We sell teaching and bench equipment from a catalogue to schools, labs and small shops.
We need a six-axis collaborative arm with an electric parallel gripper, to load machines and sort samples beside people.

1. Volume: 3,000 a year. Works cost with gripper, without the control box: aim at €4,500.
2. Payload: 3 kg, gripper counted, with the tool pointing any way.
3. Reach: 500 mm from the base axis, with the gripper pointing straight down at bench level.
4. Tool speed: at least 1.2 m/s at that reach. Repeatability: ±0.1 mm.
5. Joint travel: at least 300° each way, and 145° each way at the elbow. The last joint turns without end, for driving screws.
6. Mass: at most 13 kg with gripper and cable, so that one person can carry it.
7. Mounting: our bench plates have four M6 threads on a 110 mm circle, and two 5 mm pins on the same circle, opposite each other, midway between threads. The foot stays within a 150 mm circle.
8. Tool face: ISO 9409-1-50-4-M6, with an eight-pin M8 outlet for 24 V and signals, so that other tools fit.
9. Supply: our control box gives 48 V, limited to 12.5 A, and an RS-485 pair, through one cable. Average draw: 100 W, without a fan.
10. Gripper: at least 80 N at each jaw and 22 mm total stroke. It keeps its grip when power fails.
11. When power fails, the arm holds its load and the jaws sag at most 25 mm. A person can still push the arm away by hand to free someone.
12. Arm sealed to IP64. No cables outside between foot and tool face.
13. It stops on contact with a person, and is to be assessed to ISO 10218-1.
14. A dealer can replace any one joint with hand tools.

---

**1. Find the poses that load the joints**

The shoulder works hardest with the arm stretched level. The lever to the tool face is 243.65 + 213.25 + √(85.35² + 81.9²) = 575 mm.

| Joint | 3 kg at the tool face | Arm's weight, estimated | Total |
|---|---|---|---|
| Shoulder | 3 × 9.81 × 0.575 = 16.9 N m | 21 N m | 38 N m |
| Elbow | 3 × 9.81 × 0.332 = 9.8 N m | 8 N m | 18 N m |
| Wrist 1 | 3 × 9.81 × 0.118 = 3.5 N m | 1.1 N m | 4.6 N m |

**2. Set the links by reach at the bench**

The jaw tips hang 134 mm below the tool face. With the gripper plumb and its tips on the bench, wrist 1 stands 134 + 81.9 − 151.9 = 64 mm above the shoulder axis. The tool is then √(456.9² − 64²) + 85.35 = 538 mm out and 112.35 mm to the side, which is 549 mm from the base axis.

**3. Use three joint sizes for six axes**

- One size everywhere would save tooling. But large joints weigh about 1.2 kg more than small ones. Three of them at the wrists add about 3.6 × 9.81 × 0.5 = 18 N m at the shoulder, which takes it to 56 N m against a rating of 47.
- Six sizes would fit the loads more closely, but need six sets of tooling. The cost aim rules that out.
- So base and shoulder share the large joint (Ø88), the elbow has the medium (Ø75) and the wrists share the small (Ø63).

Each housing is a T. The drive lies along the bar and the stem takes the neighbouring link. A joint can thus be built, tried and replaced as a unit.

**4. Drive without backlash**

±0.1 mm at 575 mm is 0.01°. A planetary reducer with 3 arcminutes of backlash would give 0.5 mm, so I use strain wave gears of 101 to 1 with crossed roller output bearings.

| | Large | Medium | Small |
|---|---|---|---|
| Static need, N m | 38 | 18 | 4.6 |
| Motor × 101, before losses, N m | 66 | 33 | 10 |
| Joint rated / peak, N m | 47 / 56 | 22 / 28 | 6 / 12 |
| Gear rated / repeated peak, N m | 52 / 107 | 24 / 54 | 6 / 12 |

With 3 kg in the jaws the shoulder bears 40.4 N m. A standard gear of its size is rated at 40, so the large joint has the high-torque grade, which fits the same space. Its motor then sets the rating, at 47 N m after losses.

At 180°/s the base moves the tool at π × 0.5 = 1.57 m/s, with its motor at 3,030 rpm. The wrists turn at 360°/s.

Frameless motors sit on hollow shafts. The rear bearing locates each shaft, and a wave washer preloads the front one.

**5. Hold the arm, but let a person move it**

A friction brake on each motor would hold at once, but needs a magnet that works against its full spring force. Instead, a small sprung pin drops between the four arms of a steel star, and a solenoid lifts it. The star is clamped to the shaft between bronze faces, so a hard push slips it.

- Slip torque at the large joint, before gear friction: 2 × 0.15 × 250 N × 9 mm × 101 = 68 N m. The others slip at 35 and 14 N m. All are below the gears' momentary limits of 191, 108 and 25 N m.
- One star pitch is 90° / 101 = 0.89° at the joint. With shoulder, elbow and wrist 1 all falling a full pitch, the jaw tips sag about 21 mm before the pins catch. With 3 kg in the jaws these joints bear 40.4, 20.4 and 7 N m. At the catch the brakes then slip by 40.4 / (68 − 40.4) = 1.5 pitches at the shoulder, and likewise by 1.4 at the elbow and 1.0 at wrist 1, which adds about 29 mm before gear friction.

**6. Take the wires through the axes**

A hose outside would be simpler, but snags and breaks requirement 12. The 48 V and data wires run through a 6.5 mm bore in a tube that is fixed to the output, inside each spinning shaft. In the first five joints, rubber grips at both ends leave the wires between them loose to take the twist.

The base and shoulder carry five fine wires a pole: at most 12.5 / 5 = 2.5 A on each 3 A contact. Only the last joint needs a slip ring, which a 0.5 A fuse protects.

**7. Close the seams from outside**

At each seam a 3 mm lip slips over a spigot. Radial countersunk screws hold it, so any seam opens with a hand driver. Flange bolts would need ears outside the round arm. At brake slip, the torque alone puts 68 / (10 × 0.040) = 170 N on each of the ten M4 screws of a large seam.

A rubber band covers the screws. At moving seams its thin lip runs on a PTFE ring.

**8. Match the structure to 3,000 arms a year**

- Housings: 6,000 large, 3,000 medium and 9,000 small. Milling them from solid would miss the cost aim. Gravity die casting in A356 gives the T shape and its wire ways, and takes a T6 treatment. Seats, end faces and holes are machined.
- Elbow bend: the same alloy, cast round a sand core because its passage curves.
- Arm tubes: 6061-T6, turned from thick extruded tube. Under the static load the Ø66/58 upper tube bends by at most 38,000 × 147 / (69,000 × 376,000) = 0.0002 rad, about 0.1 mm at the tool.
- Foot: turned 6061-T6, with scallops milled over the bolts so that it stays at Ø128.

**9. Make the gripper hold without current**

One pinion drives two opposed racks, so the jaws centre the part. The motor's 1 N m on a 5 mm pitch radius gives 200 N, or 100 N a jaw before friction. A self-locking worm would hold the grip too, but loses much of the motor's torque in friction. A spring-applied brake on the motor does it instead.

The gripper sits on a spigot and a dowel at the tool face. Four cone screws draw it tight.

**10. Sense contact without extra sensors**

Torque sensors in six joints would strain the cost aim. Each drive board infers contact from motor current. A second processor checks the first and can cut the supply of the motor's gate drivers and of the brake.

**What the shop makes**

- Cast, bored and powder coated: housings, elbow bend.
- Turned, milled or hobbed: foot, tubes, tool bracket, flanges, shafts, bearing plates, friction rings, PTFE rings, adapter, coupling, jaw guide, jaws, racks, pinion.
- Stamped or laser cut: brake stars, friction washers, guard plates, foot cover.
- Moulded or die cut: polypropylene caps, rubber bands and bushes, foam gaskets.
- Sawn from an extrusion: gripper body.
- Soldered: drive, encoder, tool and gripper boards.

**What we buy**

Gears with output bearings (made to order, slimmer than stock ones), motor parts, ball bearings, standoffs, grommets, cables, seals, springs, solenoids, encoder rings, slip ring, gripper gear motor, connectors, screws and other small hardware.

**Assembly and service**

1. Build each joint: stator, shaft and rear plate from behind; gear, flange and wire tube from the front.
2. Add brake, encoder rings on picked shims, boards and guard. Try the joint on the bench.
3. Build outward from the foot: base (then join the main cable and close the foot from below), shoulder, upper tube, elbow, bend, forearm tube, three wrists, tool bracket.
4. At each seam pass the plug through (at the tool bracket, into the tool board), tighten the radial screws and slide the band over.
5. Plug the other wires into the boards and fit the caps, then adapter and gripper.
6. To replace a joint, take off its cap and its neighbours' (for the base, unbolt the foot and take off its cover too), unplug it, slide its bands aside and undo its seams. For the elbow, also open the forearm tube and free the wires taped inside; for the last wrist, unplug the tool board as the bracket comes off.

**Check against the brief**

1. Cost: not costed. Shared joints, cast housings and the absence of torque sensors serve it.
2. Payload: missed in part. By static torque, the tool face carries 3 kg in any attitude. In the jaws, the wrists' 6 N m carries 3 kg only within about 30° of plumb, and about 2.5 kg in any attitude, gripper counted. For 3 kg, wrist 1 needs (6 − 1.1) × 3 / 2.5 + 1.1 = 7 N m. So the small joint needs a stronger gear and motor, which add weight. The shoulder then bears 38 + 7 − 4.6 = 40.4 N m, and its 47 leaves room for 6.6 / (9.81 × 0.575) = 1.2 kg more, even at the tool face. The elbow then bears 18 + 7 − 4.6 = 20.4 N m plus its share of the added weight, close to its 22, and must be checked again.
3. Reach: met, 549 mm.
4. Speed: met, 1.57 m/s. Repeatability: to be tested.
5. Travel: met at the joints, 360° each way; elbow 162°, where the wrist nears the shoulder; last joint endless. How long the wires bear this twist is to be tested. On a flat bench the upper arm meets the bench before the shoulder turns that far, and the tool may limit other poses.
6. Mass: estimated at 11.6 kg without the cable outside the foot; to be weighed. Only 13 − 11.6 = 1.4 kg is left for that cable, the stronger wrists and the new brake parts, so their mass must be worked out first.
7. Mounting: met. Four holes for M6 and, midway between them, two opposite 5 mm pin holes lie on the 110 mm circle. The foot is Ø128, and the cable bush reaches 67 mm from the axis.
8. Tool face and outlet: met, with four M6 threads and a 6 mm pin hole on a 50 mm circle, a 31.5 mm recess, and an eight-pin M8 socket for 24 V, two outputs and four inputs.
9. Supply: average draw to be measured. The estimate of 2.1 A × 48 V = 101 W is just over the 100 W asked, so the losses of motors and boards must be worked out and cut before release. There is no fan; how warm the closed joints get is not shown yet and needs a long run under load. All joints at full rating, with the tool, would ask 16.9 A, so the 12.5 A limit rules out that extreme.
10. Gripper: stroke met, 25.8 mm. Force at the jaws after friction, and grip without power: to be tested.
11. Power failure: load held once the pins catch, as the brakes slip at 68, 35 and 14 N m and 3 kg in the jaws asks 40.4, 20.4 and 7. Sag missed. It is 21 mm before the pins catch, and slip at the catch takes it to about 50 mm with 3 kg in the jaws. Stars with eight arms only halve that to 25 mm, and the wrists' pins might then skip at full speed, so the brakes need a finer catch and quicker pins, with stiffer springs and solenoids strong enough to lift against them. Freeing by hand: to be tested. Lifting the stretched arm at the tool face slips the elbow at about (35 + 18) / 0.332 = 160 N, and wrist 1 at much the same, plus gear friction; nearer the joint it takes more.
12. IP64: to be tested. The gripper has an open jaw slot and is not sealed. Cables: missed over the last 22 mm, where the gripper's lead leaves the outlet at the bracket's side, behind the tool face; met elsewhere. Question to the buyer: may this piece stay outside, so that other tools can plug in?
13. Contact stop and ISO 10218-1: to be tested. Sensing by motor current is coarser than torque sensors. So the second processor must hold the arm to a speed at which measured contact forces are harmless, which may slow work beside people to less than the 1.2 m/s asked.
14. Joint exchange: to be tested.

**To do next**

None of these changes is in the model below yet. All five points hold up its release.

1. Size the wrists' gear and motor, estimate the mass again and check the elbow with it.
2. Redraw the stars, pins and solenoids, then measure the sag with 3 kg in the jaws and try the pins at full speed.
3. Measure contact forces and set the speed.
4. Ask the buyer about the gripper's lead.
5. Work out and cut the losses of motors and boards, then measure the average draw.

design.py (build123d, millimetres) builds the pieces and their assembly, and ends with product, the parts list, where each made piece names the folder of its shop programs. Its other words: bodies: what moves as one, the first standing still; joins: how the copies of a body hold; joints: a tree, each at 0 in the pose drawn; stops: copies that meet at the end of a range; couples: gears, screws, belts and cables; springs: their two ends; order: each copy with the way it comes from, and how far; show: about six seconds of the product at work; stands: false if it is held, hung or bolted down; mounted: what a wall, door or bench holds; yearly: how many are made in a year; spec: the ratings, loads, sizes and flows of such a product; drives: what moves each axis; tools: tool points with their payload; unit: two parts of one bought reducer or screw; harnesses: wires and cables with their ends, holds and runs, cut to length; tolerances: datums, sizes and fits that matter, by piece. Part 1 of 3:

FILE: design.py
"""Six-axis collaborative arm, 3 kg payload and 500 mm reach, with an electric parallel gripper."""
from dataclasses import dataclass
from functools import cache
from math import acos, cos, pi, radians, sin, tan

from build123d import *


# ---- Axes and pose
SHOULDER_HEIGHT = 151.9
UPPER_ARM = 243.65
FOREARM = 213.25
WRIST_OFFSET = 112.35  # axis 5 beside axis 1
TOOL_LENGTH = 81.9  # axis 5 to the tool face
FOOT_TURN = 10
UPPER_ARM_LEAN = 23.5
FOREARM_RISE = 24.5
TOOL_TURN = 33
ELBOW_FOLD = 162  # each way from straight: the joint could turn 360, but the wrist meets the shoulder
RATIO = 101  # flexspline of 200 teeth held, circular spline of 202 as output

# ---- Threads and fits
PITCH = {2: 0.4, 2.5: 0.45, 3: 0.5, 4: 0.7, 6: 1.0}
CLEARANCE = {2: 2.4, 2.5: 2.9, 3: 3.4, 4: 4.5, 6: 6.6}
CAP_HEAD = {2: 3.8, 2.5: 4.5, 3: 5.5, 4: 7, 6: 10}  # ISO 4762
HEX_KEY = {2: 1.5, 2.5: 2, 3: 2.5, 4: 3, 6: 5}
SUNK_HEAD = {3: 5.6, 4: 7.5}  # DIN 965
TAP_RUN_OUT = 2  # pitches of core hole under a thread
LEAD_IN = 0.5
REAM_STOCK = 0.2
SLIP = 0.04  # play of pilots and bonded seats, on the diameter
PRESS = 0.03  # interference of ground press seats, on the diameter
SNUG = 0.01  # least play (H6/g6) of the fine-bored seats that centre the wave generator: gear, front bearing and rear plate
SEAT_K7 = 0.01  # the locating bearing's seat under size
LIP_SQUEEZE = 0.3  # rubber lips and grommets, into what they press on

# ---- Seams: a lip round a spigot, radial screws, and a rubber band over them
BAND_SEAT = 1  # depth under the outside
BAND_WALL = 1.7
BAND_STRETCH = 0.015  # its whole section is moulded under size, and is drawn so
BAND_LIP_T, BAND_LIP_L, BAND_TOUCH = 0.85, 3, 0.3  # its sealing lip: thickness, free length, and how far its edge stands inside the bore
LIP_WALL = 3
SEAM_GAP = 1  # lip to the next housing, filled by the wear ring
SEAM_PLAY = 0.2
WEAR_COLLAR, WEAR_WALL, WEAR_PRESS = 2.5, 1, 0.08  # the wear ring's collar in the housing
SCREW_SINK = 0.2

# ---- What all joints share
ROOM_WALL = 3
STATOR_WALL = 2.5  # to the bus plug's way
NOTCH_R = 3.2
LEAD_WAY, LEAD_WAY_DEPTH = 8, 7
FUNNEL_R = 9
SHAFT_D, SHAFT_BORE, SHAFT_SHOULDER = 15, 11, 17
SHAFT_NOSE, SHAFT_SEAT, JOURNAL_D = 13, 14, 15.01  # journals k5
TRACK_D = 14.92  # the motor seal's track, within h11: the front bearing passes over it without touching
SEAL_WIDTH, SEAL_WALL, SEAL_LEDGE = 3, 3, 1
TUBE_D, TUBE_BORE, TUBE_SEAT, TUBE_FLAT, TUBE_FLAT_L = 10, 6.5, 9, 4.2, 3.5
REAR_BEARING = ("6802", 24, 5)  # name, outside, width; clearance C3, as both its rings are pressed
PRELOADS = {24: (23.6, 19.5, 0.3, 35, 1), 32: (31.6, 26.4, 0.4, 50, 1.6)}  # wave washers by bearing: outside, bore, strip, newtons, working height
SNAP_RING_T, SNAP_RING_W, SNAP_GROOVE_D, SNAP_GROOVE_W = 1, 1.75, 24.8, 1.1  # bore ring SB 24
SNAP_GROOVE = ((-SNAP_RING_T - SNAP_GROOVE_W) / 2, (SNAP_GROOVE_W - SNAP_RING_T) / 2)
PILOT, RACE_THREAD = 1.5, 7
PLATE_T, PLATE_FLOOR, PLATE_PILOT = 10, 6.5, 2.3
WINDING_GAP = 0.6
PLATE_SCREW_ANGLES = (85, 205, 325)
FRICTION_T, FRICTION_D, FRICTION_HUB = 2, 21, 17.8
STAR_T, STAR_ARMS, STAR_ROOT_W, STAR_TIP_W, STAR_HUB_D = 1.5, 4, 7, 3, 24
FRICTION_WASHER_T, FRICTION_PLAY, WAVE_T, SHIM_T = 1, 0.1, 1.5, 0.5
CIRCLIP_T, CIRCLIP_GROOVE_D, CIRCLIP_GROOVE_W = 1, 14.3, 1.1  # DIN 471 15 x 1
ENCODER_D, MOTOR_RING_T, OUTPUT_RING_T = 29, 2.5, 1.5  # two tracks of 32 and 31 pole pairs; their field dies away within 2 mm
RING_GAP, READER_CHIP_T = 0.4, 0.9
# Each ring lies on a shim, picked in steps of 0.1 after gauging from the board's posts to the ring's shoulder and over the chip: the gap is 0.4 +-0.1.
MOTOR_SHIM_T, MOTOR_SHIM_D = 0.5, 20  # 0.1 to 0.9
OUTPUT_SHIM_T, OUTPUT_SHIM_D = 1, 12  # 0.1 to 1.9
RING_HUB_D, RING_HUB_H, RING_SCREW_L, RING_SCREW_Z, RING_SCREW_ANGLE = 14, 4.2, 2.5, 2.6, 180
SOLENOID_ANGLE, SOLENOID_D, SOLENOID_H, SOLENOID_FOOT = 120, 10, 20, 1.5
SOLENOID_ROOM = SOLENOID_D + 1.5
SOLENOID_SCREWS, SOLENOID_THREAD = ((3.2, 8), (3.2, -8)), 5.5
PIN_D, PIN_PLAY, PIN_STROKE, PIN_HOLE, ARMATURE_D, ARMATURE_L = 3, 0.1, 3.5, 2, 5, 7
PIN_SPRING_D, PIN_SPRING_WIRE, PIN_SPRING_L, PIN_SPRING_FREE = 2.5, 0.25, 5, 9.2  # 13 coils, 0.27 N/mm: 0.19 N with the pin down, 1.13 N with it up
ARMATURE_TOP = 1 + PIN_STROKE + ARMATURE_L
POST_ANGLES, POST_AF, POST_L, CAP_POST_L, POST_STUD = (60, 180, 300), 5, 8, 5, 6
BOARD_T, BOARD_BORE = 1.6, 12
GUARD_T, GUARD_ARM, GUARD_BORE, GUARD_SLOT = 1.5, 6.4, 7, 1.6
GUARD_BEAD = 0.6  # the grommet's lower flange: 1 clear of the encoder ring's hub, 1.2 of the tube
WIRE_GRIP, LARGE_WIRE_GRIP = 2.5, 3.5  # bore of the grommet and the bush that hold the bus at both ends of a hollow axis
WIRE_BUSH_L, WIRE_BUSH_HEAD, WIRE_BUSH_NOSE = 5, 1.5, 6
READER_X = -11.24  # the encoder chips lie over the rings' tracks
READER_CORNERS, READER_T = ((-21, -15.5), (-7.5, 9)), 1
READER_SCREWS = ((-17.5, 5.5), (-17.5, -5.5))
READER_POST_L, READER_POST_AF, READER_POST_STUD = 5, 3.5, 4
READER_SOCKET, READER_WINDOW = (-14.2, -11.8, 0), (10.5, 6.5)
SLIP_RING_D, SLIP_RING_L, SLIP_RING_CORE, SLIP_RING_STUB, SLIP_RING_GRIP = 7, 16, 4.5, 4.5, 3

# ---- Caps
CAP_WALL, CAP_DRAFT, CAP_FLOOR = 2, 2, 1.5
CAP_BEAD, CAP_BEAD_H, CAP_SKIRT, CAP_PANEL = 1.7, 1.6, 2.4, 0.6
CAP_RECESS_D, CAP_BOSS_D, CAP_WASHER_T = 6.6, 10, 0.5
GASKET_T, GASKET_FREE = 2.1, 3  # closed-cell foam, squeezed and free


@dataclass(frozen=True)
class Size:
    """A joint module. Its axis is Z, with the output below and the cap above; its port points along X through the origin."""
    name: str
    r: float  # housing
    out: float  # origin to the housing's output end
    port: float  # origin to the port's shoulder
    blend: float
    rim: float  # height of the sloping rim on the axis
    slope: float
    top: float  # crown of the cap
    crown: tuple  # its middle toward the port, and its radius
    edge: float  # radius of the cap's shoulder
    band: float
    seam_m: float  # seam screws: thread, length, count
    seam_l: float
    seam_n: int
    frame: int  # strain wave gear with its crossed roller bearing
    gear_nm: tuple  # rated, repeated peak and momentary torque
    gear_d: float
    gear_l: float
    gear_pcd: float
    gear_m: float
    gear_n: int
    gear_screw_l: float
    race_l: float
    brim: float
    spline_d: float
    spline_l: float
    spline_pcd: float
    spline_screw_l: float
    bearing: tuple  # front bearing of the motor shaft
    motor_d: float  # frameless motor
    stack: float
    winding: float
    gap_d: float
    rotor_bore: float
    slots: int
    brake_spring: tuple  # turns, strip and newtons; the brakes slip at 68, 35 and 14 N m, about twice what weight and payload ask
    pin_r: float  # brake pin
    guard_r: float
    way_w: float  # the bus plug's way from the port to the board: width, the funnel's mouth, and its floor above the port's axis
    mouth_r: float
    funnel_z: float
    sockets: tuple  # middle and turn of the drive board's sockets: bus by the tube, bus by the port, motor, brake, encoder, slip ring
    capacitors: tuple  # middles of the bridge's bulk capacitors
    amps: float  # from the bus at rated torque and full speed, with losses
    rated: float  # N m
    peak: float
    speed: float  # degrees a second

    # radii
    lip_r = property(lambda s: s.r - BAND_SEAT)
    band_r = property(lambda s: s.lip_r * (1 - BAND_STRETCH))
    spigot_r = property(lambda s: s.lip_r - LIP_WALL)
    room_r = property(lambda s: s.r - ROOM_WALL)
    plate_r = property(lambda s: s.room_r - 0.5)
    board_r = property(lambda s: s.room_r - 0.7)
    post_r = property(lambda s: s.r - 7)
    star_r = property(lambda s: s.pin_r + 1)
    recess_r = property(lambda s: s.star_r + 0.7)
    tooth_r = property(lambda s: s.frame * 2.54 / 2)
    way_r = property(lambda s: s.motor_d / 2 + STATOR_WALL)
    notch_r = property(lambda s: s.r - 8.5)
    # along a seam, from the port's shoulder
    lip = property(lambda s: s.band - SEAM_GAP)
    seam_z = property(lambda s: s.lip / 2)
    reach = property(lambda s: s.out + s.band)
    # heights on the axis
    z_web = property(lambda s: s.gear_l - s.out)
    z_seat = property(lambda s: s.z_web + SEAL_WIDTH + SEAL_LEDGE)
    z_floor = property(lambda s: s.z_seat + s.bearing[2])
    z_bearing = property(lambda s: s.z_seat + PRELOADS[s.bearing[1]][4])
    z_shoulder = property(lambda s: s.z_bearing + s.bearing[2])
    z_stack = property(lambda s: s.z_floor + WINDING_GAP + s.winding)
    z_plate = property(lambda s: s.z_stack + s.stack + s.winding + WINDING_GAP + PLATE_PILOT)
    z_star = property(lambda s: s.z_plate + REAR_BEARING[2] + FRICTION_T)
    z_flat = property(lambda s: s.z_star + STAR_T / 2)
    z_wave = property(lambda s: s.z_star + STAR_T + FRICTION_WASHER_T)
    z_clip = property(lambda s: s.z_wave + WAVE_T + SHIM_T)
    z_ring = property(lambda s: s.z_board - READER_CHIP_T - RING_GAP - MOTOR_RING_T)
    z_ring_seat = property(lambda s: s.z_ring - MOTOR_SHIM_T)
    z_deck = property(lambda s: s.z_plate + PLATE_T)
    z_board = property(lambda s: s.z_deck + POST_L)
    z_guard = property(lambda s: s.z_board + BOARD_T + POST_L)
    z_reader = property(lambda s: s.z_board + BOARD_T + READER_POST_L)
    z_output_ring = property(lambda s: s.z_reader - READER_CHIP_T - RING_GAP - OUTPUT_RING_T)
    z_output_seat = property(lambda s: s.z_output_ring - OUTPUT_SHIM_T)
    z_tube = property(lambda s: s.z_output_ring + RING_HUB_H - 0.2)
    z_boss = property(lambda s: s.z_guard + GUARD_T + CAP_POST_L)
    # frames
    port_plane = property(lambda s: Plane((s.port, 0, 0), x_dir=(0, 0, 1), z_dir=(1, 0, 0)))
    rim_plane = property(lambda s: Plane(Location((0, 0, s.rim), (0, -s.slope, 0))))
    solenoid = property(lambda s: Rot(0, 0, SOLENOID_ANGLE) * Pos(s.pin_r, 0, s.z_deck))


LARGE = Size("Large", r=44, out=57.8, port=52, blend=6, rim=33, slope=21, top=57, crown=(15, 175), edge=8, band=10, seam_m=4, seam_l=10, seam_n=10,
             frame=20, gear_nm=(52, 107, 191), gear_d=80, gear_l=29, gear_pcd=73, gear_m=3, gear_n=12, gear_screw_l=25, race_l=14.5, brim=3,
             spline_d=66, spline_l=7.5, spline_pcd=59, spline_screw_l=20, bearing=("6002", 32, 9),
             motor_d=60, stack=14, winding=4.5, gap_d=43, rotor_bore=33, slots=18, brake_spring=(3, 0.33, 250), pin_r=27, guard_r=23,
             way_w=17, mouth_r=27, funnel_z=0,
             sockets=((24.5, -12, 64), (24.5, 12, 116), (-1, -27.5, 0), (-25, 17, 120), (-18.5, -22, 0)),
             capacitors=((-2, 32), (8, 31), (-32, -10)), amps=4.8, rated=47, peak=56, speed=180)
MEDIUM = Size("Medium", r=37.5, out=42.5, port=45, blend=5, rim=26.5, slope=21, top=58, crown=(5, 170), edge=8, band=8, seam_m=3, seam_l=8, seam_n=8,
              frame=17, gear_nm=(24, 54, 108), gear_d=69, gear_l=26.5, gear_pcd=63, gear_m=2.5, gear_n=12, gear_screw_l=20, race_l=11, brim=2.5,
              spline_d=56, spline_l=6.5, spline_pcd=50, spline_screw_l=16, bearing=REAR_BEARING,
              motor_d=50, stack=11, winding=4, gap_d=35, rotor_bore=26, slots=12, brake_spring=(2, 0.3, 130), pin_r=22, guard_r=17.5,
              way_w=17, mouth_r=23, funnel_z=5,
              sockets=((19, -10, 242), (19.5, 10, 118), (-3, -21.5, 0), (-22, 14, 120), (-18, -19.5, 0)),
              capacitors=((-3, 28), (6, 27.5)), amps=2.4, rated=22, peak=28, speed=180)
SMALL = Size("Small", r=31.5, out=41.35, port=36, blend=4.4, rim=28.5, slope=15, top=47, crown=(6, 140), edge=6, band=8, seam_m=3, seam_l=8, seam_n=6,
             frame=11, gear_nm=(6, 12, 25), gear_d=56, gear_l=17, gear_pcd=50, gear_m=2.5, gear_n=6, gear_screw_l=18, race_l=9, brim=2,
             spline_d=43, spline_l=5, spline_pcd=35, spline_screw_l=16, bearing=REAR_BEARING,
             motor_d=40, stack=8, winding=3.6, gap_d=25.5, rotor_bore=17, slots=12, brake_spring=(1, 0.28, 50), pin_r=20, guard_r=11.5,
             way_w=14, mouth_r=21, funnel_z=0,
             sockets=((16, -8.5, 62), (16, 8.5, 118), (-0.5, -18, 0), (-19.5, 13, 120), (-10.3, -19, 0), (20.5, -12.8, 60)),
             capacitors=((0, 22.5),), amps=1.5, rated=6, peak=12, speed=360)

# ---- Foot
FOOT_D, FOOT_RIM = 128, 20
FOOT_H = SHOULDER_HEIGHT - LARGE.reach
FOOT_NECK = 6
FOOT_PCD, FOOT_BOLT_SEAT, FOOT_FLUTE_D = 110, 22, 11
SCALLOP_R, SCALLOP_ROOT = 60, 57
FOOT_PIN_D, FOOT_PIN_DEPTH, FOOT_PIN_ANGLE = 5, 8, 135
FOOT_ROOM_D, FOOT_ROOM_H, FOOT_BORE = 84, 45, 62
COVER_D, COVER_T, COVER_SEAT = 100, 1.5, 4.5
FOOT_GASKET_T, FOOT_GASKET_FREE = 1, 1.5  # closed-cell foam, squeezed and free
COVER_LEDGE_D, COVER_LEDGE = 98, COVER_SEAT - FOOT_GASKET_T  # the cover's rim lands here, which sets the gasket's squeeze
COVER_Z = COVER_LEDGE - COVER_T
COVER_PCD, COVER_SCREW_ANGLE, COVER_THREAD = 91, 22.5, 7.5
INLET_ANGLE, INLET_Z, INLET_D, MAIN_CABLE_D = 45, 13.5, 13, 8
INLET_SEAT_D, INLET_SEAT, BUSH_L, BUSH_SQUEEZE = 17, 1, 10, 0.2
INDEX_D, INDEX_DEPTH, INDEX_ANGLE = 2.5, 3, INLET_ANGLE - 15  # blind hole in the rim, beside the inlet
GLAND_M, GLAND_PITCH, GLAND_THREAD, GLAND_L, GLAND_SEAT_R = 12, 1.5, 8, 22, 41.1  # inside the foot
EARTH_R, EARTH_ANGLE, EARTH_THREAD = 36.5, 225, 9

# ---- Tubes and elbow bend
UPPER_TUBE_D, UPPER_TUBE_BORE = 66, 58
UPPER_TUBE_L = UPPER_ARM - LARGE.port - MEDIUM.port
FORE_TUBE_D, FORE_TUBE_BORE = 54, 46
BEND_RISE = LARGE.port + LARGE.reach + SMALL.port + SMALL.reach - WRIST_OFFSET - MEDIUM.reach
BEND_RUN, BEND_WALL = 44, 5.5
FORE_TUBE_L = FOREARM - BEND_RUN - SMALL.port
TUBE_COLLAR, TUBE_FLARE, TUBE_END_PLAY = 4, 40, 0.3
BEND_TOP = Plane.XY.offset(BEND_RISE)
BEND_END = Plane((BEND_RUN, 0, 0), x_dir=(0, 0, 1), z_dir=(1, 0, 0))

# ---- Tool bracket; its face is ISO 9409-1-50-4-M6
BRACKET_L = TOOL_LENGTH - SMALL.reach
ISO_PCD, ISO_RECESS_D, ISO_RECESS, ISO_PIN_D, ISO_PIN_DEPTH, ISO_THREAD = 50, 31.5, 6, 6, 6, 8.7
BRACKET_ROOM_D, BRACKET_ROOM = 49, 18
SOCKET_Z, SOCKET_FLAT, SOCKET_FLAT_W = -11, 29.5, 14
SOCKET_D, SOCKET_IN, SOCKET_OUT = 8, 6, 9  # M8, eight pins
TOOL_BOARD_D, TOOL_BOARD_PCD, TOOL_SPACER_L, TOOL_SCREW_ANGLES = 46, 39, 3, (30, 150, 270)
TOOL_BOARD_THREAD = 6.5
TOOL_SOCKETS = ((-16, -3, 90), (5, -9, 90))
TOOL_NETS = ("AI2", "AI3", "DI1", "DI0", "+24V", "DO1", "DO0", "GND")  # pins 1 to 8 of the tool socket
LEAD_NETS = ("+24V", "GND", "DO0", "DO1", "DI0")  # supply, shut, open, gripped
PLUG_D, PLUG_L, PLUG_ARM, PLUG_GAP = 10, 16, 17, 3

# ---- Gripper
ADAPTER_T, COUPLING_T = 7, 11
SPIGOT_D, SPIGOT_L, SPIGOT_PLAY = 32, 9, 0.1  # the play lets spigot and dowel enter together
DOWEL_L, DOWEL_OUT = 18, 6  # one pin clocks tool face, adapter and coupling
SET_SCREW_L, SET_SCREW_Z, SET_SCREW_ANGLE, SET_SCREW_TIP = 16, 5, 15, 0.4  # ISO 4027 M4
DIMPLE_D, DIMPLE_PILOT, DIMPLE_DEPTH, DIMPLE_DRAW = 5, 2, 3, 0.3  # nearer the shoulder than the screws, which so draw the coupling home
SET_SCREW_R = (SPIGOT_D - DIMPLE_D + SET_SCREW_TIP) / 2 + DIMPLE_DRAW + SET_SCREW_L
ADAPTER_SCREW_SEAT, COUPLING_SCREW_SEAT = 2.8, 5
GRIPPER_W, GRIPPER_T, GRIPPER_CORNER, GRIPPER_WALL = 62, 32, 2, 3
BODY_H, GUIDE_H = 62, 30
GUIDE_T, GUIDE_WAIST_H, GUIDE_BLEND = 28, 19, 4
BODY_SCREWS, BODY_SCREW_L, BODY_THREAD = (38, 24), 75, 8
BODY_HOLES, BODY_HOLE_Z = 24, 7
LEAD_Z, LEAD_HOLE, LEAD_D = 22, 7, 4.2
NECK_W, NECK_H, WING_W, WING_H, SLOT_H, JAW_PLAY, RACK_PLAY = 10, 4, 18, 7, 14, 0.02, 0.06
JAW_W, JAW_L, JAW_OPEN, JAW_STROKE, JAW_RELIEF = 11, 24, 39.4, 13, 0.3
JAW_HOLES, JAW_HOLE_D = (7, 18), 4.2
MODULE, PINION_TEETH, PINION_W, BACKLASH, RACK_GAPS = 0.5, 20, 6.5, 0.04, 14
PINION_R = MODULE * PINION_TEETH / 2
RACK_TAIL = 2.5 * pi * MODULE  # past the pinion when open
RACK_FACE, RACK_BACK = PINION_R - MODULE, WING_W / 2 - RACK_PLAY
RACK_PINS, RACK_PIN_D, RACK_PIN_L = (2.75, 8.25), 2.5, 12
STOP_M, STOP_D, STOP_L, STOP_DOG, STOP_GROOVE = 4, 2.5, 6, 1.25, 1.3  # ISO 4028
STOP_Z = NECK_H + WING_H / 2
PINION_Z = STOP_Z - PINION_W / 2
MOTOR_D, MOTOR_L, MOTOR_PILOT_D, MOTOR_SHAFT_D, MOTOR_FLAT, MOTOR_PCD = 22, 52, 12, 4, 1.5, 18
MOTOR_THREAD, MOTOR_BRAKE_D, MOTOR_BRAKE_L = 4, 16, 11
GRIPPER_RATIO, SPINDLE_D, MOTOR_SHAFT_IN = 128, 2, 6
MAGNET_D, MAGNET_T, MAGNET_GAP = 6, 1.5, 0.3  # on the motor's tail, 1.6 under the board
MOTOR_SEAT, MOTOR_SCREW_SEAT = 19, 16.2  # above the guide's underside
GRIPPER_BOARD, GRIPPER_POSTS = (52, 15), 44
GRIPPER_SOCKETS = ((15.5, 0, 90), (-15.5, 0, 90))

UP = (Align.CENTER, Align.CENTER, Align.MIN)
DOWN = (Align.CENTER, Align.CENTER, Align.MAX)
FLIP = Rot(180, 0, 0)


# ---------------------------------------------------------------- Features
def polar(r, angle):
    return r * cos(radians(angle)), r * sin(radians(angle))


def half_section(*corners):
    """The sketch of a turned piece: corners (r, z), or (r, z, size) for a chamfer, or (r, z, -size) for a fillet."""
    with BuildSketch(Plane.XZ) as sketch:
        with BuildLine():
            Polyline([corner[:2] for corner in corners], close=True)
        make_face()
        for r, z, size in (corner for corner in corners if len(corner) == 3):
            vertex = sketch.vertices().sort_by_distance((r, z, 0))[0]
            if size > 0:
                chamfer(vertex, size)
            else:
                fillet(vertex, -size)
    return sketch.sketch


def flatted_round(d, flat):
    with BuildSketch() as sketch:
        Circle(d / 2)
        with Locations((flat, 0)):
            Rectangle(d, d, align=(Align.MIN, Align.CENTER), mode=Mode.SUBTRACT)
    return sketch.sketch


def ring(bore, outside, z0, z1, mode=Mode.ADD):
    revolve(half_section((bore / 2, z0), (outside / 2, z0), (outside / 2, z1), (bore / 2, z1)), Axis.Z, mode=mode)


def blind_hole(d, depth):
    Cylinder(d / 2, depth, align=DOWN, mode=Mode.SUBTRACT)


def tapped_hole(d, depth):
    blind_hole(d, depth)
    blind_hole(d - PITCH[d], depth + TAP_RUN_OUT * PITCH[d])


def bolt_circle(pcd, count, z=0, start=0):
    return [Pos(*polar(pcd / 2, start + 360 * k / count), z) for k in range(count)]


def at_angles(r, angles, z=0):
    return [Rot(0, 0, angle) * Pos(r, 0, z) for angle in angles]


def radial(r, z, count=1, start=0):
    """Places round a cylinder, with Z pointing outward."""
    return [Rot(0, 0, start + 360 * k / count) * Pos(r, 0, z) * Rot(0, 90, 0) for k in range(count)]


def seam_places(s, r):
    return radial(r, s.seam_z, s.seam_n, 180 / s.seam_n)


def gear_places(s, z):
    return bolt_circle(s.gear_pcd, s.gear_n, z, 180 / s.gear_n)


def flipped(places):
    return [place * FLIP for place in places]


def gear_screw_places(s):
    return flipped(gear_places(s, s.z_web - s.brim - s.race_l))


def output_screw_places(s):
    return flipped(bolt_circle(s.spline_pcd, s.seam_n, s.gear_m + SCREW_SINK - s.reach))


def post_places(s, z=0):
    return at_angles(s.post_r, POST_ANGLES, z)


def reader_places(z=0):
    return [Pos(x, y, z) for x, y in READER_SCREWS]


def dimple_places():
    return radial(SPIGOT_D / 2, DIMPLE_DRAW - ADAPTER_T - SET_SCREW_Z, 4, SET_SCREW_ANGLE)


def body_screw_places(z):
    return [Pos(0, 0, z) * place for place in GridLocations(*BODY_SCREWS, 2, 2).local_locations]


@cache
def seam_lip(s):
    """The lip that takes a spigot, standing on its shoulder, with countersunk radial holes."""
    with BuildPart() as lip:
        revolve(half_section((s.spigot_r, 0), (s.lip_r, 0), (s.lip_r, s.lip), (s.spigot_r, s.lip, LEAD_IN)), Axis.Z)
        with Locations(seam_places(s, s.lip_r + SCREW_SINK)):
            blind_hole(CLEARANCE[s.seam_m], LIP_WALL + 1)
            mouth = SUNK_HEAD[s.seam_m] / 2 + 2 * SCREW_SINK
            Cone(1, mouth, mouth - 1, align=DOWN, mode=Mode.SUBTRACT)
    return lip.part


# ---------------------------------------------------------------- Joint modules: made pieces
@cache
def housing_body(s, stock=0):
    """The solid T: a barrel and a port that blend into each other, cut off at a slope for the cap."""
    with BuildPart() as body:
        Cylinder(s.r, 4 * s.r, rotation=(0, 0, 180))
        with Locations(Rot(0, 90, 0)):
            Cone(s.r - 1, s.r + 1, 2 * s.port, align=UP)
        fillet(body.edges().filter_by(GeomType.BSPLINE), s.blend)
        split(bisect_by=Plane.XY.offset(-s.out - stock))
        split(bisect_by=s.rim_plane.offset(stock), keep=Keep.BOTTOM)
        split(bisect_by=s.port_plane, keep=Keep.BOTTOM)
    return body.part


@cache
def housing_ways(s):
    """The cored ways: a funnel from the port, a shaft up to the board, and a pocket for the motor's leads"""
    with BuildPart() as ways:
        for x, z, r in ((s.way_r, s.funnel_z, FUNNEL_R), (s.port, 0, s.mouth_r)):
            with BuildSketch(Plane((x, 0, z), x_dir=(0, 0, -1), z_dir=(1, 0, 0))):
                Circle(r)
        loft(ruled=True)
        with BuildSketch(Plane.XY.offset(s.funnel_z)):
            with Locations((s.way_r, 0)):
                RectangleRounded(s.room_r - s.way_r - 0.3, s.way_w, 2, align=(Align.MIN, Align.CENTER))
        extrude(amount=s.z_plate + 3 - s.funnel_z)
        with BuildSketch(Plane.XY.offset(s.z_plate - LEAD_WAY_DEPTH)):
            with Locations((0, 0.5 - s.room_r)):
                RectangleRounded(LEAD_WAY, s.room_r / 2, 3, align=(Align.CENTER, Align.MIN))
        extrude(amount=LEAD_WAY_DEPTH + 3)
    return ways.part


def housing(s):
    seal_r, bearing_r, stator_r = SHAFT_D / 2 + SEAL_WALL, (s.bearing[1] + SNUG) / 2, s.motor_d / 2
    with BuildPart() as part:
        add(housing_body(s))
        with Locations(s.port_plane):
            add(seam_lip(s))
        # seats of gear, seal, bearing, stator and rear plate
        revolve(half_section((0, -s.out), (s.gear_d / 2 + LEAD_IN, -s.out), (s.gear_d / 2, LEAD_IN - s.out), (s.gear_d / 2, s.z_web),
                             (seal_r, s.z_web, LEAD_IN), (seal_r, s.z_web + SEAL_WIDTH), (seal_r - 1, s.z_web + SEAL_WIDTH),
                             (seal_r - 1, s.z_seat), (bearing_r, s.z_seat), (bearing_r, s.z_floor, LEAD_IN),
                             (stator_r - 1, s.z_floor), (stator_r - 1, s.z_stack),
                             (stator_r, s.z_stack), (stator_r, s.z_plate, LEAD_IN), (s.room_r, s.z_plate), (s.room_r, s.top), (0, s.top)),
                Axis.Z, mode=Mode.SUBTRACT)
        add(housing_ways(s), mode=Mode.SUBTRACT)
        with Locations(flipped(gear_places(s, s.z_web))):
            tapped_hole(s.gear_m, gear_thread(s))
        with Locations(at_angles(s.post_r, PLATE_SCREW_ANGLES, s.z_plate)):
            tapped_hole(3, POST_STUD + 1)
    return part.part


def gear_thread(s):
    return s.gear_screw_l - s.race_l - s.brim + 1


@cache
def cap_dome(s, inset=0):
    """A drafted wall under a crown that falls away from the port."""
    lowest = s.rim - s.r * tan(radians(s.slope)) - 3
    foot_r, height, (crown_x, crown_r) = s.r + 0.4 - inset, s.top - lowest + 2, s.crown
    with BuildPart() as dome:
        with Locations((0, 0, lowest)):
            Cone(foot_r, foot_r - height * tan(radians(CAP_DRAFT)), height, align=UP)
        with Locations((crown_x, 0, s.top - crown_r)):
            Sphere(crown_r - inset, rotation=(90, 0, 0), mode=Mode.INTERSECT)
        fillet(dome.faces().filter_by(GeomType.SPHERE).edges(), s.edge - inset)
    return dome.part


def rim_outline(s, r, height):
    """Where a cylinder of radius r meets the rim's plane, lifted by height."""
    with BuildSketch(Plane(Pos(0, 0, height) * s.rim_plane.location)) as sketch:
        Ellipse(r / cos(radians(s.slope)), r)
    return sketch.sketch


def cap_notches(s, d, z):
    """The screws' recesses open outward through the cap's shoulder."""
    with BuildPart() as notches:
        with BuildSketch(Plane.XY.offset(z)):
            with Locations(at_angles(s.r, POST_ANGLES)):
                SlotCenterToCenter(2 * (s.r - s.post_r), d)
        extrude(amount=15, taper=-CAP_DRAFT)
    return notches.part


@cache
def cap_outside(s):
    with BuildPart() as panel:  # the raised panel on the deep side
        with BuildSketch(Plane.YZ):
            Trapezoid(s.r, s.top - 1.6 * s.edge, 78, align=(Align.CENTER, Align.MIN))
        extrude(amount=-2 * s.r)
        add(cap_dome(s, -CAP_PANEL), mode=Mode.INTERSECT)
    with BuildPart() as bead:
        extrude(rim_outline(s, s.r + CAP_BEAD, GASKET_T - CAP_SKIRT), CAP_SKIRT + CAP_BEAD_H, dir=(0, 0, 1))
        fillet(bead.faces().sort_by(Axis.Z)[-1].edges(), 1)
    with BuildPart() as outside:
        add([cap_dome(s), panel.part])
        split(bisect_by=s.rim_plane.offset(GASKET_T))
        add(cap_notches(s, CAP_RECESS_D, s.z_boss + CAP_FLOOR), mode=Mode.SUBTRACT)
        add(bead.part)
    return outside.part


@cache
def cap_inside(s):
    with BuildPart() as inside:
        add(cap_dome(s, CAP_WALL))
        split(bisect_by=s.rim_plane)
        add(cap_notches(s, CAP_BOSS_D, s.z_boss), mode=Mode.SUBTRACT)
        extrude(rim_outline(s, s.r + 0.5, GASKET_T), 2 * CAP_SKIRT, dir=(0, 0, -1))
        with Locations(post_places(s, s.z_boss)):
            Cylinder(CLEARANCE[3] / 2, 2 * CAP_FLOOR)
    return inside.part


def cap(s):
    with BuildPart() as part:
        add(cap_outside(s))
        add(cap_inside(s), mode=Mode.SUBTRACT)
    return part.part


def gasket(s):
    stretch = 1 / cos(radians(s.slope))
    with BuildPart() as part:
        with BuildSketch():
            Ellipse((s.r + 0.1) * stretch, s.r + 0.1)
            Ellipse(s.room_r * stretch, s.room_r, mode=Mode.SUBTRACT)
        extrude(amount=GASKET_FREE)
    return part.part


def band_bore(s):
    """Corners of a band's inside: the seat that grips, the relief that frees the lip, and the lip's edge. Fitting widens all three alike."""
    relief, edge, end = s.band_r + BAND_WALL - BAND_LIP_T, s.band_r - BAND_TOUCH, s.band - SEAM_PLAY
    return [(s.band_r, 0), (s.band_r, end - BAND_LIP_L - 0.5), (relief, end - BAND_LIP_L), (relief, end - 1.1), (edge, end - 0.35), (edge, end - 0.1),
            (edge + 0.1, end)]


def band(s):
    """It covers the seam screws; its thin lip seals on the wear ring's rim, clear of the housing."""
    outside = s.band_r + BAND_WALL
    with BuildPart() as part:
        revolve(half_section((outside, 0, -0.4), (outside, s.band - SEAM_PLAY, -0.4), *reversed(band_bore(s))), Axis.Z)
    return part.part


def wear_ring(s):
    """Its collar is pressed into the housing's output end, and its brim lies on that end."""
    bore, collar, under = s.gear_d / 2 - WEAR_WALL, (s.gear_d + WEAR_PRESS) / 2, SEAM_PLAY - SEAM_GAP
    with BuildPart() as part:
        revolve(half_section((bore, under), (s.lip_r, under), (s.lip_r, 0), (collar, 0), (collar, WEAR_COLLAR, 0.3), (bore, WEAR_COLLAR)), Axis.Z)
    return part.part


def output_flange(s):
    """It stands on its outer face, which seats in the next link's port."""
    r, pilot_r, seal_r = s.spigot_r - SLIP / 2, s.spline_d / 2, SHAFT_NOSE / 2 + SEAL_WALL
    with BuildPart() as part:
        revolve(half_section((TUBE_SEAT / 2, 0), (r, 0, LEAD_IN), (r, s.lip), (pilot_r + 2, s.lip), (pilot_r + 2, s.band + PILOT),
                             (pilot_r, s.band + PILOT, LEAD_IN), (pilot_r, s.band), (seal_r, s.band, LEAD_IN), (seal_r, s.band - SEAL_WIDTH),
                             (TUBE_SEAT / 2, s.band - SEAL_WIDTH)), Axis.Z)
        with Locations(flipped(bolt_circle(s.spline_pcd, s.seam_n))):
            Hole(CLEARANCE[s.gear_m] / 2)
            blind_hole(CAP_HEAD[s.gear_m] + 0.5, s.gear_m + SCREW_SINK)
        with Locations(seam_places(s, s.spigot_r)):
            tapped_hole(s.seam_m, seam_thread(s))
    return part.part


def seam_thread(s):
    return s.seam_l - LIP_WALL + 1.3


def cable_tube(s):
    """The small one has a reamed seat with a shoulder for the last wrist's slip ring."""
    bore, low, high = TUBE_BORE / 2, (TUBE_SEAT + PRESS) / 2, (TUBE_SEAT - SLIP) / 2
    shoulder, floor = -s.out - SEAL_WIDTH, s.z_tube - SLIP_RING_L
    mouth = [(SLIP_RING_D / 2, s.z_tube, 0.3), (SLIP_RING_D / 2, floor), (bore, floor)] if s is SMALL else [(bore, s.z_tube, 0.3)]
    with BuildPart() as part:
        revolve(half_section((bore, -s.reach, 0.3), (low, -s.reach, 0.3), (low, shoulder), (TUBE_D / 2, shoulder), (TUBE_D / 2, s.z_output_seat),
                             (high, s.z_output_seat), (high, s.z_tube, 0.3), *mouth), Axis.Z)
        with Locations(radial(TUBE_FLAT, s.z_tube, start=RING_SCREW_ANGLE)):
            Box(2 * TUBE_FLAT_L, TUBE_D, 1, align=UP, mode=Mode.SUBTRACT)  # for the encoder ring's screw
    return part.part


def wire_bush_bore(grip):
    return [(TUBE_BORE / 2 - 0.8, -WIRE_BUSH_L), (grip / 2, WIRE_BUSH_HEAD), (grip / 2, WIRE_BUSH_NOSE)]


def wire_bush(grip):
    """It lines the cable tube's mouth and grips the bus, so that no twist reaches the next link"""
    shank_r, head_r = TUBE_BORE / 2 + BUSH_SQUEEZE, TUBE_D / 2
    with BuildPart() as part:
        revolve(half_section((shank_r, -WIRE_BUSH_L, LEAD_IN), (shank_r, 0), (head_r, 0), (head_r, WIRE_BUSH_HEAD), (grip / 2 + 1.25, WIRE_BUSH_NOSE),
                             *reversed(wire_bush_bore(grip))), Axis.Z)
    return part.part


def make_wire_bush():
    return wire_bush(WIRE_GRIP)


def make_large_wire_bush():
    return wire_bush(LARGE_WIRE_GRIP)


def motor_shaft(s):
    """Both seals run on tracks that are hardened and plunge ground."""
    nose, tail = 0.4 - s.out - SEAL_WIDTH, s.z_ring + MOTOR_RING_T
    cam_r, track_r, journal_r, ring_r = (SHAFT_SEAT + PRESS) / 2, TRACK_D / 2, JOURNAL_D / 2, (SHAFT_SEAT - SLIP) / 2
    shoulder_r, rotor_r = (SHAFT_SHOULDER - 0.2) / 2, (s.rotor_bore - SLIP) / 2
    rotor_low, rotor_high = s.z_stack - 1, s.z_stack + s.stack + 1
    with BuildPart() as part:
        revolve(half_section((SHAFT_BORE / 2, nose), (SHAFT_NOSE / 2, nose, LEAD_IN), (SHAFT_NOSE / 2, -s.out), (cam_r, 1 - s.out),
                             (cam_r, s.spline_l - s.out), (track_r, s.spline_l - s.out, 0.2), (track_r, s.z_seat), (journal_r, s.z_seat),
                             (journal_r, s.z_shoulder), (shoulder_r, s.z_shoulder),
                             (shoulder_r, s.z_shoulder + 1), (rotor_r + 1, s.z_shoulder + 1), (rotor_r + 1, rotor_low), (rotor_r, rotor_low),
                             (rotor_r, rotor_high), (shoulder_r, rotor_high + 1), (shoulder_r, s.z_plate), (journal_r, s.z_plate),
                             (journal_r, s.z_ring_seat, 0.2), (ring_r, s.z_ring_seat), (ring_r, tail, 0.3), (SHAFT_BORE / 2, tail)), Axis.Z)
        ring(CIRCLIP_GROOVE_D, SHAFT_D + 1, s.z_clip + CIRCLIP_T - CIRCLIP_GROOVE_W, s.z_clip + CIRCLIP_T, Mode.SUBTRACT)
        with Locations((SHAFT_SEAT / 2 + 1, 0, s.z_flat)):
            Box(2, SHAFT_D, tail - s.z_flat, align=UP, mode=Mode.SUBTRACT)  # drives the friction washer
    return part.part


def wire_notches(s):
    """The notches in rear plate and drive board: the bus plug passes on the port's side, motor leads beside it."""
    with BuildSketch() as sketch:
        for r, angle, width in ((s.way_r, 0, s.way_w), (s.notch_r, 270, LEAD_WAY)):
            with Locations(at_angles(r, [angle])):
                RectangleRounded(20, width, NOTCH_R, align=(Align.MIN, Align.CENTER))
    return sketch.sketch


def solenoid_screw_places(s, z):
    return [Rot(0, 0, SOLENOID_ANGLE) * Pos(s.pin_r + x, y, z) for x, y in SOLENOID_SCREWS]


def rear_plate(s):
    """It holds the shaft's locating bearing between a lip and a snap ring."""
    bearing_r, pilot_r = (REAR_BEARING[1] - SEAT_K7) / 2, (s.motor_d - SNUG) / 2
    with BuildPart() as part:
        revolve(half_section((bearing_r, -PLATE_PILOT, 0.3), (pilot_r, -PLATE_PILOT, 0.3), (pilot_r, 0), (s.plate_r, 0, LEAD_IN), (s.plate_r, PLATE_T, 0.3),
                             (s.recess_r, PLATE_T), (s.recess_r, PLATE_FLOOR), (bearing_r - 1, PLATE_FLOOR), (bearing_r - 1, REAR_BEARING[2]),
                             (bearing_r, REAR_BEARING[2])), Axis.Z)
        ring(0, SNAP_GROOVE_D, *SNAP_GROOVE, Mode.SUBTRACT)
        extrude(wire_notches(s), PLATE_T, mode=Mode.SUBTRACT)
        with Locations(at_angles(s.post_r, PLATE_SCREW_ANGLES, PLATE_T)):
            Hole(CLEARANCE[3] / 2)
        with Locations(post_places(s, PLATE_T)):
            Hole(3 / 2)  # M3
        with Locations(solenoid_screw_places(s, PLATE_T)):
            tapped_hole(2, SOLENOID_THREAD)
        with Locations(at_angles(s.pin_r, [SOLENOID_ANGLE], PLATE_FLOOR)):
            blind_hole(PIN_D + PIN_PLAY, PIN_HOLE)  # the brake pin goes in 1 mm, so that it is borne on both sides of the star
    return part.part


def brake_star(s):
    root = STAR_HUB_D / 2 - 1
    with BuildPart() as part:
        with BuildSketch() as sketch:
            Circle(STAR_HUB_D / 2)
            with PolarLocations(0, STAR_ARMS, 45):
                Polygon((root, -STAR_ROOT_W / 2), (s.star_r, -STAR_TIP_W / 2), (s.star_r, STAR_TIP_W / 2), (root, STAR_ROOT_W / 2), align=None)
            fillet(sketch.vertices().filter_by(lambda v: abs(v.Y) > 1), 1)
            Circle(SHAFT_D / 2 + 0.1, mode=Mode.SUBTRACT)
        extrude(amount=STAR_T)
    return part.part


def make_friction_ring():
    bore = SHAFT_D / 2 + 0.05
    with BuildPart() as part:
        revolve(half_section((bore, 0), (FRICTION_D / 2, 0), (FRICTION_D / 2, FRICTION_T / 2), (FRICTION_HUB / 2, FRICTION_T / 2),
                             (FRICTION_HUB / 2, FRICTION_T), (bore, FRICTION_T, 0.3)), Axis.Z)
    return part.part


def make_friction_washer():
    with BuildPart() as part:
        with BuildSketch():
            Circle(FRICTION_D / 2)
            add(flatted_round(SHAFT_D + 2 * FRICTION_PLAY, SHAFT_SEAT / 2 + FRICTION_PLAY), mode=Mode.SUBTRACT)
        extrude(amount=FRICTION_WASHER_T)
    return part.part


def drive_board(s):
    with BuildPart() as part:
        with BuildSketch():
            Circle(s.board_r)
            Circle(BOARD_BORE / 2, mode=Mode.SUBTRACT)
            add(wire_notches(s), mode=Mode.SUBTRACT)
            with Locations(at_angles(s.pin_r + 10, [SOLENOID_ANGLE])):
                SlotCenterToCenter(20, SOLENOID_ROOM, mode=Mode.SUBTRACT)
            with Locations(post_places(s)):
                Circle(1.6, mode=Mode.SUBTRACT)
            with Locations(reader_places()):
                Circle(1.1, mode=Mode.SUBTRACT)
        extrude(amount=BOARD_T)
    return part.part


def guard_plate(s):
    """A disc on three arms; its curved slots let the middle give. The larger ones are notched for the solenoid and the encoder board's plug."""
    with BuildPart() as part:
        with BuildSketch():
            Circle(s.guard_r)
            with Locations((READER_SOCKET[0] + READER_WINDOW[0] / 2, READER_SOCKET[1])):
                RectangleRounded(s.r, READER_WINDOW[1], 1, align=(Align.MAX, Align.CENTER), mode=Mode.SUBTRACT)
            with Locations(at_angles(s.post_r / 2, POST_ANGLES)):
                SlotCenterToCenter(s.post_r, GUARD_ARM)
            Circle(GUARD_BORE / 2, mode=Mode.SUBTRACT)
            with Locations(at_angles(s.pin_r, [SOLENOID_ANGLE])):
                Circle(SOLENOID_ROOM / 2, mode=Mode.SUBTRACT)
            for row, r in enumerate(range(8, int(s.guard_r) - 1, 4)):
                for start, sweep in ((-108, 98), (10, 98)) if row % 2 else ((-115, 65), (-25, 50), (50, 65)):
                    SlotArc(Edge.make_circle(r - 0.8, start_angle=start, end_angle=start + sweep), GUARD_SLOT, mode=Mode.SUBTRACT)
            with Locations(post_places(s)):
                Circle(1.6, mode=Mode.SUBTRACT)
        extrude(amount=GUARD_T)
    return part.part


def make_encoder_board():
    """It stands on posts of its own, clear of guard and wires. It tells which turn the motor is on; the motor's encoder gives the fine angle."""
    (left, front), (right, back) = READER_CORNERS
    with BuildPart() as part:
        with BuildSketch():
            with Locations((left, front)):
                RectangleRounded(right - left, back - front, 2, align=Align.MIN)
            with Locations(reader_places()):
                Circle(1.1, mode=Mode.SUBTRACT)
        extrude(amount=READER_T)
    return part.part


# ---------------------------------------------------------------- Joint modules: bought pieces
def outer_race(s):
    top = s.z_web - s.brim
    with BuildPart() as part:
        ring(s.spline_d + 0.2, s.gear_d - SNUG, top - s.race_l, top)
        ring(0, s.spline_d + 2.4, top - s.race_l, top - s.race_l + SEAL_WIDTH, Mode.SUBTRACT)
        with Locations(gear_places(s, top)):
            Hole(CLEARANCE[s.gear_m] / 2)
    return part.part


def inner_race(s):
    with BuildPart() as part:
        ring(2 * s.tooth_r + 1.4, s.spline_d, s.spline_l - s.out, s.z_web - s.brim - 0.5)
        with Locations(flipped(bolt_circle(s.spline_pcd, s.seam_n, s.spline_l - s.out))):
            blind_hole(s.gear_m, RACE_THREAD)
    return part.part


def race_seal(s):
    low = s.z_web - s.brim - s.race_l
    with BuildPart() as part:
        ring(s.spline_d - LIP_SQUEEZE, s.spline_d + 2.4, low + 0.3, low + SEAL_WIDTH)
    return part.part


def circular_spline(s):
    with BuildPart() as part:
        ring(2 * s.tooth_r + 0.1, s.spline_d - SLIP, -s.out, s.spline_l - s.out)  # its fine teeth are a smooth face
        chamfer(part.edges().filter_by(GeomType.CIRCLE), 0.3)
        with Locations(bolt_circle(s.spline_pcd, s.seam_n, s.spline_l - s.out)):
            Hole(CLEARANCE[s.gear_m] / 2)
    return part.part


def flexspline(s):
    """A thin hat, held by its brim between the outer race and the housing."""
    r, wall, edge_r, seat_r, under = s.tooth_r - 0.1, 0.5, (s.gear_d - SNUG) / 2, s.spline_d / 2 + 0.3, s.z_web - s.brim
    with BuildPart() as part:
        revolve(half_section((r - wall, 0.5 - s.out), (r, 0.5 - s.out), (r, under, -0.8), (edge_r, under), (edge_r, s.z_web, 0.3), (seat_r, s.z_web),
                             (seat_r, under + wall), (r - wall, under + wall, -1.3)), Axis.Z)
        with Locations(gear_places(s, s.z_web)):
            Hole(CLEARANCE[s.gear_m] / 2)
    return part.part


def wave_generator(s):
    """The cam in its thin ball bearing; the ellipse of a few tenths is drawn round"""
    ball, track_r, top = s.tooth_r / 7, 0.8 * s.tooth_r, s.spline_l - s.out
    with BuildPart() as part:
        ring(SHAFT_SEAT, 2 * s.tooth_r - 1.4, 0.5 - s.out, top)
        ring(2 * track_r - 0.8 * ball, 2 * track_r + 0.8 * ball, top - s.spline_l / 2, top, Mode.SUBTRACT)
        with Locations(bolt_circle(2 * track_r, 19, top - s.spline_l / 2)):
            Cylinder(ball / 2, ball)
    return part.part


def stator(s):
    with BuildPart() as part:
        ring(s.gap_d, s.motor_d - SLIP, 0, s.stack)
        with PolarLocations(s.gap_d / 2, s.slots):
            Box(2.4, 1.2, s.stack, align=UP, mode=Mode.SUBTRACT)
    return part.part


def winding(s):
    with BuildPart() as part:
        ring(s.gap_d + 2.6, s.motor_d - 3.6, -s.winding, 0)
        ring(s.gap_d + 2.6, s.motor_d - 3.6, s.stack, s.stack + s.winding)
        with Locations((0, 0, -s.winding), (0, 0, s.stack + s.winding)):
            with PolarLocations((s.gap_d + s.motor_d) / 4, s.slots, 270 + 180 / s.slots):
                Box(s.motor_d / 4, 0.8, 1.5 * s.winding, mode=Mode.SUBTRACT)  # between the coils
    return part.part


def rotor(s):
    with BuildPart() as part:
        ring(s.rotor_bore, s.gap_d - 1, -1, s.stack + 1)
        with PolarLocations(s.gap_d / 2, s.slots + 2):
            Box(4.5, 0.5, 3 * s.stack, mode=Mode.SUBTRACT)  # between the magnets
    return part.part


def ball_track(bearing, play=0):
    _, outside, width = bearing
    with BuildSketch(Plane.XZ) as sketch:
        with Locations(((SHAFT_D + outside) / 4, width / 2)):
            Circle(0.14 * (outside - SHAFT_D) + play)
    return sketch.sketch


def bearing_inner(bearing):
    _, outside, width = bearing
    with BuildPart() as part:
        ring(SHAFT_D, SHAFT_D + 0.32 * (outside - SHAFT_D), 0, width)
        revolve(ball_track(bearing, 0.05), Axis.Z, mode=Mode.SUBTRACT)
    return part.part


def bearing_outer(bearing):
    """Balls, cage and shields are drawn as part of the outer ring"""
    _, outside, width = bearing
    with BuildPart() as part:
        ring(SHAFT_D + 0.32 * (outside - SHAFT_D) + 0.1, outside, 0, width)
        chamfer(part.edges().filter_by(GeomType.CIRCLE).group_by(SortBy.RADIUS)[-1], 0.3)
        revolve(ball_track(bearing), Axis.Z)
    return part.part

def lip_seal(shaft, track):
    r, outside = shaft / 2, shaft / 2 + SEAL_WALL
    with BuildPart() as part:
        revolve(half_section((r + 0.6, 0), (outside, 0, 0.3), (outside, SEAL_WIDTH), (outside - 1, SEAL_WIDTH), (outside - 1, 1), (r + 1.2, 1),
                             (r + 0.9, 2.4), (track / 2, 2.4), (track / 2, 1.6)), Axis.Z)
    return part.part


def make_motor_seal():
    return lip_seal(SHAFT_D, TRACK_D)


def make_nose_seal():
    return lip_seal(SHAFT_NOSE, SHAFT_NOSE)


def preload_washer(s):
    """Wave springs are drawn as plain rings of their working height"""
    outside, bore, *_, height = PRELOADS[s.bearing[1]]
    return washer(bore, outside, height)


def make_brake_spring():
    return washer(SHAFT_D + 0.3, FRICTION_D, WAVE_T)


def make_circlip():
    with BuildPart() as part:
        with BuildSketch():
            with Locations((-0.4, 0)):
                Circle(9)
            with Locations((8.7, 2.4), (8.7, -2.4)):
                Circle(1.8)
                Circle(0.85, mode=Mode.SUBTRACT)
            Circle(CIRCLIP_GROOVE_D / 2, mode=Mode.SUBTRACT)
            Rectangle(12, 1.4, align=(Align.MIN, Align.CENTER), mode=Mode.SUBTRACT)
        extrude(amount=CIRCLIP_T)
    return part.part


def make_snap_ring():
    with BuildPart() as part:
        ring(SNAP_GROOVE_D - 2 * SNAP_RING_W, SNAP_GROOVE_D, 0, SNAP_RING_T)
        Box(SNAP_GROOVE_D, 4, SNAP_RING_T, align=(Align.MIN, Align.CENTER, Align.MIN), mode=Mode.SUBTRACT)
    return part.part


def make_motor_encoder_ring():
    with BuildPart() as part:
        ring(SHAFT_SEAT, ENCODER_D, 0, MOTOR_RING_T)
    return part.part


def ring_screw_places(z=0):
    return radial(TUBE_FLAT + RING_SCREW_L, z + RING_SCREW_Z, start=RING_SCREW_ANGLE)


def make_output_encoder_ring():
    with BuildPart() as part:
        ring(TUBE_SEAT, RING_HUB_D, 0, RING_HUB_H)
        ring(TUBE_SEAT, ENCODER_D, 0, OUTPUT_RING_T)
        with Locations(ring_screw_places()):
            Cylinder(1, 2 * RING_SCREW_L, mode=Mode.SUBTRACT)  # M2
    return part.part


def make_solenoid():
    """Its 12 V coil gets the full 48 V for 50 ms. Hot, it then pulls 0.5 N at the full gap and 1.4 N at 2 mm; at a fifth of that voltage it holds 3 N."""
    with BuildPart() as part:
        Cylinder(SOLENOID_D / 2, SOLENOID_H, align=UP)
        with BuildSketch():
            with Locations((SOLENOID_SCREWS[0][0], 0)):
                SlotCenterToCenter(2 * SOLENOID_SCREWS[0][1], 5, rotation=90)
        extrude(amount=SOLENOID_FOOT)
        with Locations(*SOLENOID_SCREWS):
            Hole(CLEARANCE[2] / 2)
        ring(0, PIN_D + PIN_PLAY, 0, 1, Mode.SUBTRACT)
        ring(0, ARMATURE_D + 0.1, 1, ARMATURE_TOP, Mode.SUBTRACT)
        ring(0, PIN_SPRING_D + 0.2, ARMATURE_TOP, ARMATURE_TOP + PIN_SPRING_L, Mode.SUBTRACT)
    return part.part


def make_brake_pin():
    """A hard pin in a soft iron armature, drawn held clear; without power its spring drives it through the star's plane in 1.2 ms."""
    with BuildPart() as part:
        revolve(half_section((0, -1), (PIN_D / 2, -1, 0.3), (PIN_D / 2, 1 + PIN_STROKE), (ARMATURE_D / 2, 1 + PIN_STROKE),
                             (ARMATURE_D / 2, ARMATURE_TOP), (0, ARMATURE_TOP)), Axis.Z)
    return part.part


def make_pin_spring():
    with BuildPart() as part:
        ring(PIN_SPRING_D - 2 * PIN_SPRING_WIRE, PIN_SPRING_D, 0, PIN_SPRING_L)
    return part.part


def post(length, d=3, flats=POST_AF, stud=POST_STUD):
    with BuildPart() as part:
        with BuildSketch():
            RegularPolygon(flats / 2, 6, major_radius=False, rotation=30)
        extrude(amount=length)
        Cylinder(d / 2, stud, align=DOWN)
        with Locations((0, 0, length)):
            blind_hole(d, length - 0.7)
    return part.part


def grommet(bore, hole, panel, bead=1, flange=1):
    with BuildPart() as part:
        revolve(half_section((bore / 2, -bead), (hole / 2 + 1.5, -bead, -0.6 * bead), (hole / 2 + 1.5, 0), (hole / 2, 0), (hole / 2, panel),
                             (hole / 2 + 1.5, panel), (hole / 2 + 1.5, panel + flange, -0.6 * flange), (bore / 2, panel + flange)), Axis.Z)
    return part.part


def make_slip_ring_case():
    with BuildPart() as part:
        Cylinder((SLIP_RING_D - SLIP) / 2, SLIP_RING_L, align=DOWN)
        blind_hole(SLIP_RING_CORE + 0.1, SLIP_RING_L - 3)
    return part.part


def make_slip_ring_core():
    with BuildPart() as part:
        ring(0, SLIP_RING_CORE, 3.1 - SLIP_RING_L, 0)
        ring(0, SLIP_RING_GRIP + LIP_SQUEEZE, 0, SLIP_RING_STUB)
    return part.part


# ---------------------------------------------------------------- Screws and pins
def shank_and_socket(d, length, key, top, depth):
    revolve(half_section((0, -length), (d / 2, -length, 0.12 * d), (d / 2, 0), (0, 0)), Axis.Z)
    with BuildSketch(Plane.XY.offset(top)) as socket:
        RegularPolygon(key / 2, 6, major_radius=False)
    extrude(socket.sketch, -depth, mode=Mode.SUBTRACT)


def cap_screw(d, length, head=None):
    head = head or d
    with BuildPart() as part:
        Cylinder(CAP_HEAD[d] / 2, head, align=UP)
        chamfer(part.edges().sort_by(Axis.Z)[-1], d / 10)
        shank_and_socket(d, length, HEX_KEY[d], head, 0.55 * head)
    return part.part


def button_screw(length):
    """ISO 7380 M3."""
    with BuildPart() as part:
        revolve(half_section((0, 0), (2.85, 0), (2.85, 0.4), (1.6, 1.65, -1), (0, 1.65)), Axis.Z)
        shank_and_socket(3, length, 2, 1.65, 1)
    return part.part


def make_encoder_screw():
    """ISO 7045 M2 x 4."""
    with BuildPart() as part:
        revolve(half_section((0, -4), (1, -4, 0.24), (1, 0), (2, 0), (2, 0.7), (1.2, 1.6), (0, 1.6)), Axis.Z)
        with Locations(at_angles(0, (0, 90), 1.6)):
            Box(2, 0.5, 0.95, align=DOWN, mode=Mode.SUBTRACT)
    return part.part


def seam_screw(s):
    head_r = SUNK_HEAD[s.seam_m] / 2
    with BuildPart() as part:
        Cone(1, head_r, head_r - 1, align=DOWN)
        shank_and_socket(s.seam_m, s.seam_l, HEX_KEY[s.seam_m] - 0.5, 0, 0.4 * s.seam_m)  # hexalobular socket
    return part.part


def set_screw(d, length):
    with BuildPart() as part:
        shank_and_socket(d, length, d / 2, 0, d / 2)
    return part.part


def make_set_screw():
    point_l = (4 - SET_SCREW_TIP) / 2
    with BuildPart() as part:
        add(set_screw(4, SET_SCREW_L))
        revolve(half_section((SET_SCREW_TIP / 2, -SET_SCREW_L), (2, -SET_SCREW_L), (2, point_l - SET_SCREW_L)), Axis.Z, mode=Mode.SUBTRACT)
    return part.part


def make_stop_screw():
    with BuildPart() as part:
        shank_and_socket(STOP_M, STOP_L - STOP_DOG, STOP_M / 2, 0, STOP_M / 2)
        ring(0, STOP_D, -STOP_L, STOP_DOG - STOP_L)
    return part.part


def make_rack_pin():
    """It is 2.85 thick when free, which takes up the hardened holes' scatter; drawn as fitted"""
    with BuildPart() as part:
        revolve(half_section((RACK_PIN_D / 2 - 0.5, 0), (RACK_PIN_D / 2, 0, 0.25), (RACK_PIN_D / 2, RACK_PIN_L, 0.25),
                             (RACK_PIN_D / 2 - 0.5, RACK_PIN_L)), Axis.Z)
        Box(RACK_PIN_D, 0.3, RACK_PIN_L, align=(Align.MIN, Align.CENTER, Align.MIN), mode=Mode.SUBTRACT, rotation=(0, 0, 90))
    return part.part


def make_encoder_nut():
    with BuildPart() as part:
        with BuildSketch():
            RegularPolygon(2, 6, major_radius=False)
            Circle(1, mode=Mode.SUBTRACT)
        extrude(amount=1.6)
    return part.part
